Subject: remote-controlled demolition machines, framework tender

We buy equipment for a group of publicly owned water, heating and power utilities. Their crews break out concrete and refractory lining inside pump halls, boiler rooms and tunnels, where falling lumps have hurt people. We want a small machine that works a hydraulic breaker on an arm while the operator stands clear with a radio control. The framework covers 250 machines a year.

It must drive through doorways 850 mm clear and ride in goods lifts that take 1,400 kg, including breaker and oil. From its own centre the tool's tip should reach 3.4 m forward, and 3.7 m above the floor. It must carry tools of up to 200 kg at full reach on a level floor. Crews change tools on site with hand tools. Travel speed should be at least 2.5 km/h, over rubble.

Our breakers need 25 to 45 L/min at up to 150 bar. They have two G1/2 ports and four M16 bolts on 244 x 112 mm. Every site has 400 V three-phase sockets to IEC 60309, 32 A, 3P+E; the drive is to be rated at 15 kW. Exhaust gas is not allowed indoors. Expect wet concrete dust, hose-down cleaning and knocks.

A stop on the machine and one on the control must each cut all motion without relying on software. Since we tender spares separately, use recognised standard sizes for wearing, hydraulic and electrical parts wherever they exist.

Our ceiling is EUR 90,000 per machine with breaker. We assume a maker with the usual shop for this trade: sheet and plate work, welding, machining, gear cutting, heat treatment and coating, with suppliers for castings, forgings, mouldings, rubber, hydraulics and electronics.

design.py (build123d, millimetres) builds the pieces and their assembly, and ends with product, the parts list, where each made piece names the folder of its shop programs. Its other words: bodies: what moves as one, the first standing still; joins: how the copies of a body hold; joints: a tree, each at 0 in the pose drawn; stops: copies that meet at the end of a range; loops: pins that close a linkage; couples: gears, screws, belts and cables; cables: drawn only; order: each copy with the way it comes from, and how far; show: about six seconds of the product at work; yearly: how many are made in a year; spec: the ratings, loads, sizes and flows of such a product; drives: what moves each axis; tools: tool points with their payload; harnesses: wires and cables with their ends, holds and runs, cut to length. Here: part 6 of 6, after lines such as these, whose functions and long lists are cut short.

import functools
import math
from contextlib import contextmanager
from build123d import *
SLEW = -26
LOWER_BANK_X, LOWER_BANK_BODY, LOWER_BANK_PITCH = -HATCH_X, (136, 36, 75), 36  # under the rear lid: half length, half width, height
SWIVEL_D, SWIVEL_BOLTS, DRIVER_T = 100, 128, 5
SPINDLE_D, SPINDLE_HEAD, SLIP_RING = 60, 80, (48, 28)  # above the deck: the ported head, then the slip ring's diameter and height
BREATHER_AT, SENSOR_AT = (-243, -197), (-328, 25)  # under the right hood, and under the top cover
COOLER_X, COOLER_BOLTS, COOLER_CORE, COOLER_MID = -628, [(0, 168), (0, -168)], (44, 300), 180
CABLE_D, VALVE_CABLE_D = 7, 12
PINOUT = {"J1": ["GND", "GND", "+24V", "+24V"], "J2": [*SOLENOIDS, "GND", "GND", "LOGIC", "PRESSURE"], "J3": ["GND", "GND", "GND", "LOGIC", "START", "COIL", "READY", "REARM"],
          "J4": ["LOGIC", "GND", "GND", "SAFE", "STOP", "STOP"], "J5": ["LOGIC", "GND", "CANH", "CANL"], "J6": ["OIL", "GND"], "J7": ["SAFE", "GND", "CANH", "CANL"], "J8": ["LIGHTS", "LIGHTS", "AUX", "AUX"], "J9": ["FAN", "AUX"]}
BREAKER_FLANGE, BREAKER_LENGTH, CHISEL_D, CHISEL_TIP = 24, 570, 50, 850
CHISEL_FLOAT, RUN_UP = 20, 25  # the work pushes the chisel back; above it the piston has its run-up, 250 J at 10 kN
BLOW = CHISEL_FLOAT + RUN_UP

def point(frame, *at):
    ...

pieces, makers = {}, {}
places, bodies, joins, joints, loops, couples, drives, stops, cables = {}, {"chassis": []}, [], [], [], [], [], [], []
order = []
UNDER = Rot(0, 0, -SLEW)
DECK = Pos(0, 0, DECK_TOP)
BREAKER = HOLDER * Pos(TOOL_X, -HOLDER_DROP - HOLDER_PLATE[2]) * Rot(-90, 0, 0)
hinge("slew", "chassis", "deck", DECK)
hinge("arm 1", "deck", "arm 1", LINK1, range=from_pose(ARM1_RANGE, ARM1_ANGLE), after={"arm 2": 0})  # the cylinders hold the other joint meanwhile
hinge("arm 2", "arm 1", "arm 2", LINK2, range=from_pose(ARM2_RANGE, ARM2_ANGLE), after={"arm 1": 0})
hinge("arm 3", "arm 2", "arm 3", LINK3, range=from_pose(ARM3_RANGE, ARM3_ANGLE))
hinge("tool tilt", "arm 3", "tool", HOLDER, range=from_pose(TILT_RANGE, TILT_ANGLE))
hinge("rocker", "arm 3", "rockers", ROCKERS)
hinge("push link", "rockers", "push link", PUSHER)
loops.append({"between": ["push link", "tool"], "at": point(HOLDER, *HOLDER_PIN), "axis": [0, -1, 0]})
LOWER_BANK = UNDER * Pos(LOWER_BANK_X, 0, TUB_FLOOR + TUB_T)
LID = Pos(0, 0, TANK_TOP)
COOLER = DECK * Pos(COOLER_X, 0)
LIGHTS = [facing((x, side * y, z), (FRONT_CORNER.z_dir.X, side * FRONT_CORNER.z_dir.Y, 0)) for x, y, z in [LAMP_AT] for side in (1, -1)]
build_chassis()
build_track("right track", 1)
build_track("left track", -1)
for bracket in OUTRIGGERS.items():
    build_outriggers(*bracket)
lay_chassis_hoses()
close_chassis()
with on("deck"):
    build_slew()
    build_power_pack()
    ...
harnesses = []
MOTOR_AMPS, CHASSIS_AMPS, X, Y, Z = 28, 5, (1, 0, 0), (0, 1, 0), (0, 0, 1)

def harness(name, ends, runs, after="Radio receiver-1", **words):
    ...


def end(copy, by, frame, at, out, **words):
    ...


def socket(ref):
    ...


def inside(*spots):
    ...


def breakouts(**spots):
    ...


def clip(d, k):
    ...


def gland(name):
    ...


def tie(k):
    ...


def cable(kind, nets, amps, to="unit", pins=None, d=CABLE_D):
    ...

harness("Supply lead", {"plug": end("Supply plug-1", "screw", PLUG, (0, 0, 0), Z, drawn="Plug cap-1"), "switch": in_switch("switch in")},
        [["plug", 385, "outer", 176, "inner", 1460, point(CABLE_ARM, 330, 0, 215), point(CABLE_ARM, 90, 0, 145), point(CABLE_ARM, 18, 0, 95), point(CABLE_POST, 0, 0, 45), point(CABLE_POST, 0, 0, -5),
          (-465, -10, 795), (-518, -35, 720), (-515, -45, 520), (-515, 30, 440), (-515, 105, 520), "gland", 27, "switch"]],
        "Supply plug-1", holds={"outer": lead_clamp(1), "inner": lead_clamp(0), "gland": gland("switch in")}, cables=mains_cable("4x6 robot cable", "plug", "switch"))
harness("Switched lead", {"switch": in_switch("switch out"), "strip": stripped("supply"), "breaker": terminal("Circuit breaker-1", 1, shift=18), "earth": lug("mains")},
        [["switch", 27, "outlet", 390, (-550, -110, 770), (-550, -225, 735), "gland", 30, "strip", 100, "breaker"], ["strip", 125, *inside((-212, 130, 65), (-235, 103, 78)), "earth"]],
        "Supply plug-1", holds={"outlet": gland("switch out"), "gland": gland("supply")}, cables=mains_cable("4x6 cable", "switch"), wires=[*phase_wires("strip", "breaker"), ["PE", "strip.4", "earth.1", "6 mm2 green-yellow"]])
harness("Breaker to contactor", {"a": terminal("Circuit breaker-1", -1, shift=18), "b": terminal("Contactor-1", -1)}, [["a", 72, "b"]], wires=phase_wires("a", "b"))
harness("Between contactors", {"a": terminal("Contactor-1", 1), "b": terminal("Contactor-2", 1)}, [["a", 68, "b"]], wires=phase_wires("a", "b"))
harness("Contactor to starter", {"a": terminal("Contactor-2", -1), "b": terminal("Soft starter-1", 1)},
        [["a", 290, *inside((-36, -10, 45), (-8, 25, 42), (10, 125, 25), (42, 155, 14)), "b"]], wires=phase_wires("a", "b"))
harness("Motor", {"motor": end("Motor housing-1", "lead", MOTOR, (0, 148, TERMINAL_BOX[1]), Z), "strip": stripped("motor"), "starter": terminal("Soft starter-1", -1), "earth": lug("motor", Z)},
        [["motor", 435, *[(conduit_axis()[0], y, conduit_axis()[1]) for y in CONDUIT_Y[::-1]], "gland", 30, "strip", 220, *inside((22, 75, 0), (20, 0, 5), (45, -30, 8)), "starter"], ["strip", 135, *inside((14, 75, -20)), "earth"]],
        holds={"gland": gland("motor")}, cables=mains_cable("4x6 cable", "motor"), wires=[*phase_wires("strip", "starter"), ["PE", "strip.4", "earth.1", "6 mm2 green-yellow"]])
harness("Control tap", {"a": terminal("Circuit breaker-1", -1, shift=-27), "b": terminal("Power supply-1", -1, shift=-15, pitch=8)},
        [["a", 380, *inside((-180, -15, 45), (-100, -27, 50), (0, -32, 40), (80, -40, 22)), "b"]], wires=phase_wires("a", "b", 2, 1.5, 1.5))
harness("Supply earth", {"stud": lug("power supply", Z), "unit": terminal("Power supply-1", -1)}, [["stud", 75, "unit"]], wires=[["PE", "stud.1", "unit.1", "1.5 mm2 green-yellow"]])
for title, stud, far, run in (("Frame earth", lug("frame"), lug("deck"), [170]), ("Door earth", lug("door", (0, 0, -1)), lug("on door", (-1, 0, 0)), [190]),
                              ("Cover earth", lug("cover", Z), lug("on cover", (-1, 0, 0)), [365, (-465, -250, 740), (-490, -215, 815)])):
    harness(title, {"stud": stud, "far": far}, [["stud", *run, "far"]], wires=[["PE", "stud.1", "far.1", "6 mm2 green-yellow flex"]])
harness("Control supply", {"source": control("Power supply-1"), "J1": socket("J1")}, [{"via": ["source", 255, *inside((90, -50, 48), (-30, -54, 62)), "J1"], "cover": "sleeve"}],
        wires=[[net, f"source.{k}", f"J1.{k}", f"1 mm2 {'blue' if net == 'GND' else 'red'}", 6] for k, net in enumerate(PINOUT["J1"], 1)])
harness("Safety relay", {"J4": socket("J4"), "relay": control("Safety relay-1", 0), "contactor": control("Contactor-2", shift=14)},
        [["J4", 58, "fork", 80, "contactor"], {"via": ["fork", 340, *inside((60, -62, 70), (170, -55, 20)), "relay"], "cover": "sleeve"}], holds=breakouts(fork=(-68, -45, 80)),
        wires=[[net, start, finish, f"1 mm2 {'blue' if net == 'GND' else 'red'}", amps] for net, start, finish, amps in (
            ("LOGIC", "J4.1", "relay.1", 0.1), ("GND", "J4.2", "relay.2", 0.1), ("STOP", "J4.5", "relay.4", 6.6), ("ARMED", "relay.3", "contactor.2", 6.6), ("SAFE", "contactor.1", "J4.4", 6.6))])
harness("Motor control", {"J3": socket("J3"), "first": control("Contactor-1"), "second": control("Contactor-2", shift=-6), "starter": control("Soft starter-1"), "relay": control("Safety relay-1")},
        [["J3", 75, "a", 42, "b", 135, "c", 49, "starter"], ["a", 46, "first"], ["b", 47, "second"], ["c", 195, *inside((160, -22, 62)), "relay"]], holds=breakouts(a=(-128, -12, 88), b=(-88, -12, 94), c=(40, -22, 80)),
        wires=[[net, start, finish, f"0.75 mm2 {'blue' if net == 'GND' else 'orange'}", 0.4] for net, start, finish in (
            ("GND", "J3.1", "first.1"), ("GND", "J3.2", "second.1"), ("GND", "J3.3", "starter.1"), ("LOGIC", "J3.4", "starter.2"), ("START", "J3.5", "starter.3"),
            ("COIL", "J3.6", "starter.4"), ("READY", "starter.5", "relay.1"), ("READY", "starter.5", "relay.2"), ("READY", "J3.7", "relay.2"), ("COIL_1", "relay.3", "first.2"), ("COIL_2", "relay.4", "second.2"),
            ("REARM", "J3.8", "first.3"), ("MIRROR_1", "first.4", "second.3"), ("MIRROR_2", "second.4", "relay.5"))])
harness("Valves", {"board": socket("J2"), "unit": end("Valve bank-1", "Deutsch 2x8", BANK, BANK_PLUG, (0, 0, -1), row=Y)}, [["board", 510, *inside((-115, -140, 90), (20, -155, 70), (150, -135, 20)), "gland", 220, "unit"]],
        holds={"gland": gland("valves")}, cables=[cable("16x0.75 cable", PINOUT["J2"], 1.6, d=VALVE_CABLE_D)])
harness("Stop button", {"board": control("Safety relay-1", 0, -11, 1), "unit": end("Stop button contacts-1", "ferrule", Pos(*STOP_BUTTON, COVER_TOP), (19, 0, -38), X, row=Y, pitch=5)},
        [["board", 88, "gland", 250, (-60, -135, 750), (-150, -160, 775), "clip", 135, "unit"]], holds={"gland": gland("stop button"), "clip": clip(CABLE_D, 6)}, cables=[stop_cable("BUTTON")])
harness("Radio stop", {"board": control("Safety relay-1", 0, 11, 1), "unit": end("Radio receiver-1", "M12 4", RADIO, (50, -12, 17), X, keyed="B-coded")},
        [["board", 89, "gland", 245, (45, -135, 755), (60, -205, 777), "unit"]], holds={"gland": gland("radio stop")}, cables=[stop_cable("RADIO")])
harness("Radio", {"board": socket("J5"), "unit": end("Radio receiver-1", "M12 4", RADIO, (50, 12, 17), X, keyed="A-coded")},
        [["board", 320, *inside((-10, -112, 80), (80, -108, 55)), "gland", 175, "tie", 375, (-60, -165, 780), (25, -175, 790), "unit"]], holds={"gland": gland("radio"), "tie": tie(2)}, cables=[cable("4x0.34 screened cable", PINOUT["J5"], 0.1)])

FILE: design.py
harness("Oil sensor", {"board": socket("J6"), "unit": end("Oil sensor-1", "Deutsch 2", LID * Pos(*SENSOR_AT), (0, -12, 18), (0, -1, 0))},
        [["board", 290, *inside((-35, -92, 68), (55, -92, 40)), "gland", 160, "tie", 445, (-170, -150, 785), (-290, -125, 797), (-328, -70, 795), "unit"]], holds={"gland": gland("oil"), "tie": tie(1)}, cables=[cable("2x0.75 cable", PINOUT["J6"], 0.01)])
harness("Slip ring", {"board": socket("J7"), "unit": end("Swivel spindle-1", "Deutsch 4", DECK * Rot(0, 0, 60), (-SLIP_RING[0] / 2, 0, SPINDLE_HEAD + SLIP_RING[1] / 2), (-1, 0, 0))},
        [["board", 425, *inside((-60, -95, 92), (100, -88, 72)), "gland", 135, "unit"]], holds={"gland": gland("slip ring")}, cables=[cable("4x0.75 screened cable", PINOUT["J7"], CHASSIS_AMPS)])
harness("Lower valves", {"board": end("Swivel housing-1", "Deutsch 4", UNDER, (-SWIVEL_D / 2, 0, 214), (-1, 0, 0)), "unit": end("Lower valve bank-1", "Deutsch 4", LOWER_BANK, (LOWER_BANK_BODY[0], 0, 62), X)},
        [["board", 225, "unit"]], "Swivel housing-1", cables=[cable("4x0.75 screened cable", PINOUT["J7"], CHASSIS_AMPS)])
harness("Lights", {"board": socket("J8"), **{name: end(f"Work light-{k + 1}", "Deutsch 2", LIGHTS[k], (0, 0, -42), (0, 0, -1), fitted_in_place=True) for k, name in enumerate(("left", "right"))}},
        [["board", 220, *inside((-90, -122, 92)), "fork", 240, "right gland", 125, (-12, -125, 430), "right clip", 150, "cheek clip", 178, "right"], ["fork", 175, "left gland", 145, "middle clip", 215, "rear clip", 155, "front clip", 185, "left"]],
        holds={**breakouts(fork=(45, -130, 80)), "left gland": gland("left light"), "right gland": gland("right light"),
               "right clip": clip(CABLE_D, 1), "cheek clip": clip(CABLE_D, 5), "middle clip": clip(CABLE_D, 4), "rear clip": clip(CABLE_D, 2), "front clip": clip(CABLE_D, 3)},
        cables=[cable("2x0.75 cable", PINOUT["J8"], 0.5, to, pins) for to, pins in (("left", (1, 3)), ("right", (2, 4)))])
harness("Fan", {"board": socket("J9"), "unit": end("Cooler fan-1", "Deutsch 2", COOLER, (43, 0, COOLER_MID + 135), Z)},
        [["board", 275, *inside((-55, -132, 66), (25, -120, 35)), "gland", 160, "tie", 260, (-175, -125, 778), "front clip", 220, "rear clip", 185, "unit"]],
        holds={"gland": gland("fan"), "tie": tie(0), "front clip": clip(CABLE_D, 7), "rear clip": clip(CABLE_D, 8)}, cables=[cable("2x1 cable", PINOUT["J9"], 3.3)])


def copies(name):
    piece = makers[name]()
    return [at * piece for at in places[name]]


if __name__ == "__main__":
    assembly = Compound(children=[
        *copies("Chassis tub"),  # Chassis tub
        *copies("Frame pad"),  # Frame pad
        *copies("Ring seat"),  # Ring seat
        *copies("Chassis end"),  # Chassis end
        *copies("Hose grommet 6"),  # Hose grommet 6
        *copies("Lower valve bank"),  # Lower valve bank
        *copies("Cap screw M6x16"),  # Cap screw M6x16
        *copies("Hose end 8L"),  # Hose end 8L
        *copies("Hose end 10L"),  # Hose end 10L
        *copies("Hose end 12L"),  # Hose end 12L
        *copies("Hose end 6L"),  # Hose end 6L
        *copies("Swivel housing"),  # Swivel housing
        *copies("Swivel spindle"),  # Swivel spindle
        *copies("Cap screw M8x25"),  # Cap screw M8x25
        *copies("Track inner plate"),  # Track inner plate
        *copies("Track roof"),  # Track roof
        *copies("Track bulkhead"),  # Track bulkhead
        *copies("Drive rib"),  # Drive rib
        *copies("Track outer plate"),  # Track outer plate
        *copies("Hose grommet 10"),  # Hose grommet 10
        *copies("Tension ram"),  # Tension ram
        *copies("Tension rod"),  # Tension rod
        *copies("Bolt M8x25"),  # Bolt M8x25
        *copies("Yoke bridge"),  # Yoke bridge
        *copies("Yoke arm"),  # Yoke arm
        *copies("Bolt M10x25"),  # Bolt M10x25
        *copies("Idler hub"),  # Idler hub
        *copies("Idler sleeve"),  # Idler sleeve
        *copies("Idler disc"),  # Idler disc
        *copies("Bolt M8x30"),  # Bolt M8x30
        *copies("Clipped pin 25x144"),  # Clipped pin 25x144
        *copies("Shim 25"),  # Shim 25
        *copies("Circlip 25"),  # Circlip 25
        *copies("Track roller"),  # Track roller
        *copies("Roller shaft"),  # Roller shaft
        *copies("Shim 16"),  # Shim 16
        *copies("Bolt M16x30"),  # Bolt M16x30
        *copies("Track motor case"),  # Track motor case
        *copies("Track motor hub"),  # Track motor hub
        *copies("Sprocket"),  # Sprocket
        *copies("Bolt M10x35"),  # Bolt M10x35
        *copies("Track cover"),  # Track cover
        *copies("Button screw M6x12"),  # Button screw M6x12
        *copies("Rubber track"),  # Rubber track
        *copies("Spring pin"),  # Spring pin
        *copies("Bracket back"),  # Bracket back
        *copies("Bracket tube"),  # Bracket tube
        *copies("Bracket box"),  # Bracket box
        *copies("Bracket plate"),  # Bracket plate
        *copies("Hose grommet 12x50"),  # Hose grommet 12x50
        *copies("Leg"),  # Leg
        *copies("Leg belly"),  # Leg belly
        *copies("Leg hub"),  # Leg hub
        *copies("Ankle tube"),  # Ankle tube
        *copies("Leg nose"),  # Leg nose
        *copies("Leg boss"),  # Leg boss
        *copies("Bush 30"),  # Bush 30
        *copies("Shim 30"),  # Shim 30
        *copies("Foot sole"),  # Foot sole
        *copies("Foot lug"),  # Foot lug
        *copies("Clipped pin 25x112"),  # Clipped pin 25x112
        *copies("Leg cylinder barrel"),  # Leg cylinder barrel
        *copies("Leg cylinder rod"),  # Leg cylinder rod
        *copies("Leg cylinder rod seal"),  # Leg cylinder rod seal
        *copies("Leg cylinder piston seal"),  # Leg cylinder piston seal
        *copies("Grease nipple"),  # Grease nipple
        *copies("Leg guard"),  # Leg guard
        *copies("Button screw M8x12"),  # Button screw M8x12
        *copies("Clipped pin 30x112"),  # Clipped pin 30x112
        *copies("Circlip 30"),  # Circlip 30
        *copies("Clipped pin 30x182"),  # Clipped pin 30x182
        *copies("Bolt M16x200"),  # Bolt M16x200
        *copies("Chassis lid"),  # Chassis lid
        *copies("Button screw M8x16"),  # Button screw M8x16
        *copies("Slew inner ring"),  # Slew inner ring
        *copies("Slew outer ring"),  # Slew outer ring
        *copies("Cap screw M12x50"),  # Cap screw M12x50
        *copies("Deck"),  # Deck
        *copies("Deck cheek"),  # Deck cheek
        *copies("Arm stop"),  # Arm stop
        *copies("Bank stand"),  # Bank stand
        *copies("Hose grommet 15x70"),  # Hose grommet 15x70
        *copies("Cable clip 7"),  # Cable clip 7
        *copies("Button screw M6x10"),  # Button screw M6x10
        *copies("Service plug"),  # Service plug
        *copies("Cover cleat"),  # Cover cleat
        *copies("Bolt M8x20"),  # Bolt M8x20
        *copies("Bolt M12x40"),  # Bolt M12x40
        *copies("Swivel driver"),  # Swivel driver
        *copies("Cap screw M8x20"),  # Cap screw M8x20
        *copies("Slew motor case"),  # Slew motor case
        *copies("Slew motor shaft"),  # Slew motor shaft
        *copies("Slew pinion"),  # Slew pinion
        *copies("End washer"),  # End washer
        *copies("Cap screw M12x35"),  # Cap screw M12x35
        *copies("Vibration mount M10x38"),  # Vibration mount M10x38
        *copies("Motor housing"),  # Motor housing
        *copies("Motor cowl"),  # Motor cowl
        *copies("Motor rotor"),  # Motor rotor
        *copies("Motor hub"),  # Motor hub
        *copies("Set screw M8x16"),  # Set screw M8x16
        *copies("Coupling spider"),  # Coupling spider
        *copies("Bell housing"),  # Bell housing
        *copies("Bolt M12x30"),  # Bolt M12x30
        *copies("Pump case"),  # Pump case
        *copies("Pump rotor"),  # Pump rotor
        *copies("Pump hub"),  # Pump hub
        *copies("Bolt M10x30"),  # Bolt M10x30
        *copies("Tank floor"),  # Tank floor
        *copies("Tank front"),  # Tank front
        *copies("Suction stub"),  # Suction stub
        *copies("Tank back"),  # Tank back
        *copies("Tank lid"),  # Tank lid
        *copies("Tie bar"),  # Tie bar
        *copies("Tank rail"),  # Tank rail
        *copies("Tank boss"),  # Tank boss
        *copies("Conduit lug"),  # Conduit lug
        *copies("Motor conduit"),  # Motor conduit
        *copies("Sight glass"),  # Sight glass
        *copies("Hose adaptor"),  # Hose adaptor
        *copies("Drain plug"),  # Drain plug
        *copies("Conduit bush"),  # Conduit bush
        *copies("Suction strainer"),  # Suction strainer
        *copies("Hatch gasket"),  # Hatch gasket
        *copies("Tank hatch"),  # Tank hatch
        *copies("Bolt M6x16"),  # Bolt M6x16
        *copies("Return filter"),  # Return filter
        *copies("Breather"),  # Breather
        *copies("Oil sensor"),  # Oil sensor
        *copies("Oil cooler"),  # Oil cooler
        *copies("Cooler fan"),  # Cooler fan
        *copies("Cooler seal"),  # Cooler seal
        *copies("Cylinder 1 barrel"),  # Cylinder 1 barrel
        *copies("Cylinder 1 rod"),  # Cylinder 1 rod
        *copies("Cylinder 1 rod seal"),  # Cylinder 1 rod seal
        *copies("Cylinder 1 piston seal"),  # Cylinder 1 piston seal
        *copies("Cylinder 1 guard"),  # Cylinder 1 guard
        *copies("Expander sleeve 30"),  # Expander sleeve 30
        *copies("Cylinder 2 barrel"),  # Cylinder 2 barrel
        *copies("Cylinder 2 rod"),  # Cylinder 2 rod
        *copies("Cylinder 2 rod seal"),  # Cylinder 2 rod seal
        *copies("Cylinder 2 piston seal"),  # Cylinder 2 piston seal
        *copies("Arm 1 side"),  # Arm 1 side
        *copies("Arm 1 front"),  # Arm 1 front
        *copies("Arm 1 back"),  # Arm 1 back
        *copies("Main boss"),  # Main boss
        *copies("Bush 40"),  # Bush 40
        *copies("Shim 40"),  # Shim 40
        *copies("Arm saddle"),  # Arm saddle
        *copies("Pin 40x140"),  # Pin 40x140
        *copies("Expander sleeve 40"),  # Expander sleeve 40
        *copies("Arm 2 channel"),  # Arm 2 channel
        *copies("Arm 2 belly"),  # Arm 2 belly
        *copies("Arm 2 doubler"),  # Arm 2 doubler
        *copies("Nose doubler"),  # Nose doubler
        *copies("Cylinder 3 barrel"),  # Cylinder 3 barrel
        *copies("Cylinder 3 rod"),  # Cylinder 3 rod
        *copies("Cylinder 3 rod seal"),  # Cylinder 3 rod seal
        *copies("Cylinder 3 piston seal"),  # Cylinder 3 piston seal
        *copies("Cylinder 3 guard"),  # Cylinder 3 guard
        *copies("Arm 3 side"),  # Arm 3 side
        *copies("Arm 3 top"),  # Arm 3 top
        *copies("Arm 3 belly"),  # Arm 3 belly
        *copies("Link boss"),  # Link boss
        *copies("Pin 40x146"),  # Pin 40x146
        *copies("Pin 40x126"),  # Pin 40x126
        *copies("Pin 30x126"),  # Pin 30x126
        *copies("Pin 30x100"),  # Pin 30x100
        *copies("Cylinder 4 barrel"),  # Cylinder 4 barrel
        *copies("Cylinder 4 rod"),  # Cylinder 4 rod
        *copies("Cylinder 4 rod seal"),  # Cylinder 4 rod seal
        *copies("Cylinder 4 piston seal"),  # Cylinder 4 piston seal
        *copies("Cylinder 4 guard"),  # Cylinder 4 guard
        *copies("Cylinder 4 cap"),  # Cylinder 4 cap
        *copies("Guard glide"),  # Guard glide
        *copies("Holder plate"),  # Holder plate
        *copies("Holder cheek"),  # Holder cheek
        *copies("Holder boss"),  # Holder boss
        *copies("Wedge seat"),  # Wedge seat
        *copies("Hitch side"),  # Hitch side
        *copies("Holder rib"),  # Holder rib
        *copies("Locking wedge"),  # Locking wedge
        *copies("Wedge clip"),  # Wedge clip
        *copies("Pin 30x194"),  # Pin 30x194
        *copies("Push link web"),  # Push link web
        *copies("Rocker"),  # Rocker
        *copies("Pin 30x134"),  # Pin 30x134
        *copies("Lamp bracket"),  # Lamp bracket
        *copies("Lamp bar"),  # Lamp bar
        *copies("Lamp visor"),  # Lamp visor
        *copies("Bolt M8x55"),  # Bolt M8x55
        *copies("Button screw M6x20"),  # Button screw M6x20
        *copies("Bolt M8x16"),  # Bolt M8x16
        *copies("Hose clamp half"),  # Hose clamp half
        *copies("Hose union 10L"),  # Hose union 10L
        *copies("Hose union 8L"),  # Hose union 8L
        *copies("Hose union 15L"),  # Hose union 15L
        *copies("Cap screw M6x50"),  # Cap screw M6x50
        *copies("Hose guide half"),  # Hose guide half
        *copies("Right hose shield"),  # Right hose shield
        *copies("Cap screw M6x55"),  # Cap screw M6x55
        *copies("Left hose shield"),  # Left hose shield
        *copies("Valve bank"),  # Valve bank
        *copies("Hose end 15L"),  # Hose end 15L

        *copies("Grease pump"),  # Grease pump
        *copies("Hose elbow M42"),  # Hose elbow M42
        *copies("Hose elbow M22"),  # Hose elbow M22
        *copies("Lock washer M6"),  # Lock washer M6
        *copies("Vibration mount M8x20"),  # Vibration mount M8x20
        *copies("Cabinet"),  # Cabinet
        *copies("Cabinet roof"),  # Cabinet roof
        *copies("Cabinet floor"),  # Cabinet floor
        *copies("Weld stud M5x8"),  # Weld stud M5x8
        *copies("Weld stud M5x35"),  # Weld stud M5x35
        *copies("Weld stud M5x12"),  # Weld stud M5x12
        *copies("Door frame"),  # Door frame
        *copies("Door bush"),  # Door bush
        *copies("Cable gland"),  # Cable gland
        *copies("Lock nut M25"),  # Lock nut M25
        *copies("Cable gland M20"),  # Cable gland M20
        *copies("Lock nut M20"),  # Lock nut M20
        *copies("Cable gland M16"),  # Cable gland M16
        *copies("Lock nut M16"),  # Lock nut M16
        *copies("Nut M6"),  # Nut M6
        *copies("Controller housing"),  # Controller housing
        *copies("Standoff M3x6"),  # Standoff M3x6
        *copies("Control board"),  # Control board
        *copies("Cap screw M3x6"),  # Cap screw M3x6
        *copies("Controller lid"),  # Controller lid
        *copies("Washer 5"),  # Washer 5
        *copies("Nut M5"),  # Nut M5
        *copies("DIN rail"),  # DIN rail
        *copies("End clamp"),  # End clamp
        *copies("Circuit breaker"),  # Circuit breaker
        *copies("Contactor"),  # Contactor
        *copies("Soft starter"),  # Soft starter
        *copies("Power supply"),  # Power supply
        *copies("Safety relay"),  # Safety relay
        *copies("Radio receiver"),  # Radio receiver
        *copies("Breaker body"),  # Breaker body
        *copies("Breaker piston"),  # Breaker piston
        *copies("Chisel"),  # Chisel
        *copies("Chisel retainer"),  # Chisel retainer
        *copies("Bolt M16x65"),  # Bolt M16x65
        *copies("Nut M16"),  # Nut M16
        *copies("Standoff M8x82"),  # Standoff M8x82
        *copies("Top cover"),  # Top cover
        *copies("Cover bridge"),  # Cover bridge
        *copies("Cable pivot"),  # Cable pivot
        *copies("Bolt M6x20"),  # Bolt M6x20
        *copies("Stop button body"),  # Stop button body
        *copies("Stop button head"),  # Stop button head
        *copies("Lock nut M22"),  # Lock nut M22
        *copies("Stop button contacts"),  # Stop button contacts
        *copies("Main switch"),  # Main switch
        *copies("Switch plate"),  # Switch plate
        *copies("Switch handle"),  # Switch handle
        *copies("Cable arm"),  # Cable arm
        *copies("Cable arm hub"),  # Cable arm hub
        *copies("Cable arm cheek"),  # Cable arm cheek
        *copies("Cable bollard"),  # Cable bollard
        *copies("Bollard cap"),  # Bollard cap
        *copies("Cable strap"),  # Cable strap
        *copies("Lead clamp half"),  # Lead clamp half
        *copies("Circlip 50"),  # Circlip 50
        *copies("Lead bush"),  # Lead bush
        *copies("Plug cap"),  # Plug cap
        *copies("Supply plug"),  # Supply plug
        *copies("Supply coupler"),  # Supply coupler
        *copies("Cabinet door"),  # Cabinet door
        *copies("Door gasket"),  # Door gasket
        *copies("Button screw M5x10"),  # Button screw M5x10
        *copies("Left skirt"),  # Left skirt
        *copies("Work light"),  # Work light
        *copies("Light lens"),  # Light lens
        *copies("Lock nut M56"),  # Lock nut M56
        *copies("Cover washer"),  # Cover washer
        *copies("Left hood"),  # Left hood
        *copies("Right skirt"),  # Right skirt
        *copies("Right hood"),  # Right hood
    ])

product = {
    "name": "Remote-controlled demolition robot",
    "yearly": 250,
    "pieces": pieces,
    "bodies": bodies,
    "joins": joins,
    "joints": joints,
    "loops": loops,
    "couples": couples,
    "stops": stops,
    "drives": drives,
    "tools": [{"on": "Chisel-1", "at": point(BREAKER, 0, 0, -CHISEL_TIP), "payload_kg": 108}],  # the heaviest tool, 200 kg, less the 92 kg of the breaker as drawn
    "cables": cables,
    "harnesses": harnesses,
    "order": order,
    "spec": {"grams": 1125000, "volts": 400, "watts": 15000},
    "show": [
        {"move": {"slew": -SLEW, "arm 1": -10, "arm 2": -35, "arm 3": 30, "tool tilt": -25}, "seconds": 1.5},
        {"move": {"arm 1": -50, "arm 2": -25, "arm 3": 52, "tool tilt": -20}, "seconds": 1.5},
        {"move": {"blow": CHISEL_FLOAT, "chisel": CHISEL_FLOAT}, "seconds": 0.15},
        *[{"move": {"blow": lift, "chisel": min(lift, CHISEL_FLOAT)}, "seconds": 0.1} for lift in (BLOW, CHISEL_FLOAT, 0, CHISEL_FLOAT, BLOW, CHISEL_FLOAT, 0)],
        {"move": {"slew": 0, "arm 1": 0, "arm 2": 0, "arm 3": 0, "tool tilt": 0}, "seconds": 1.5},
        {"move": {**{d["joint"]: 15 for d in drives if "outrigger" in d["joint"]}, "left track": 360, "right track": 360}, "seconds": 1.2},
    ],
}
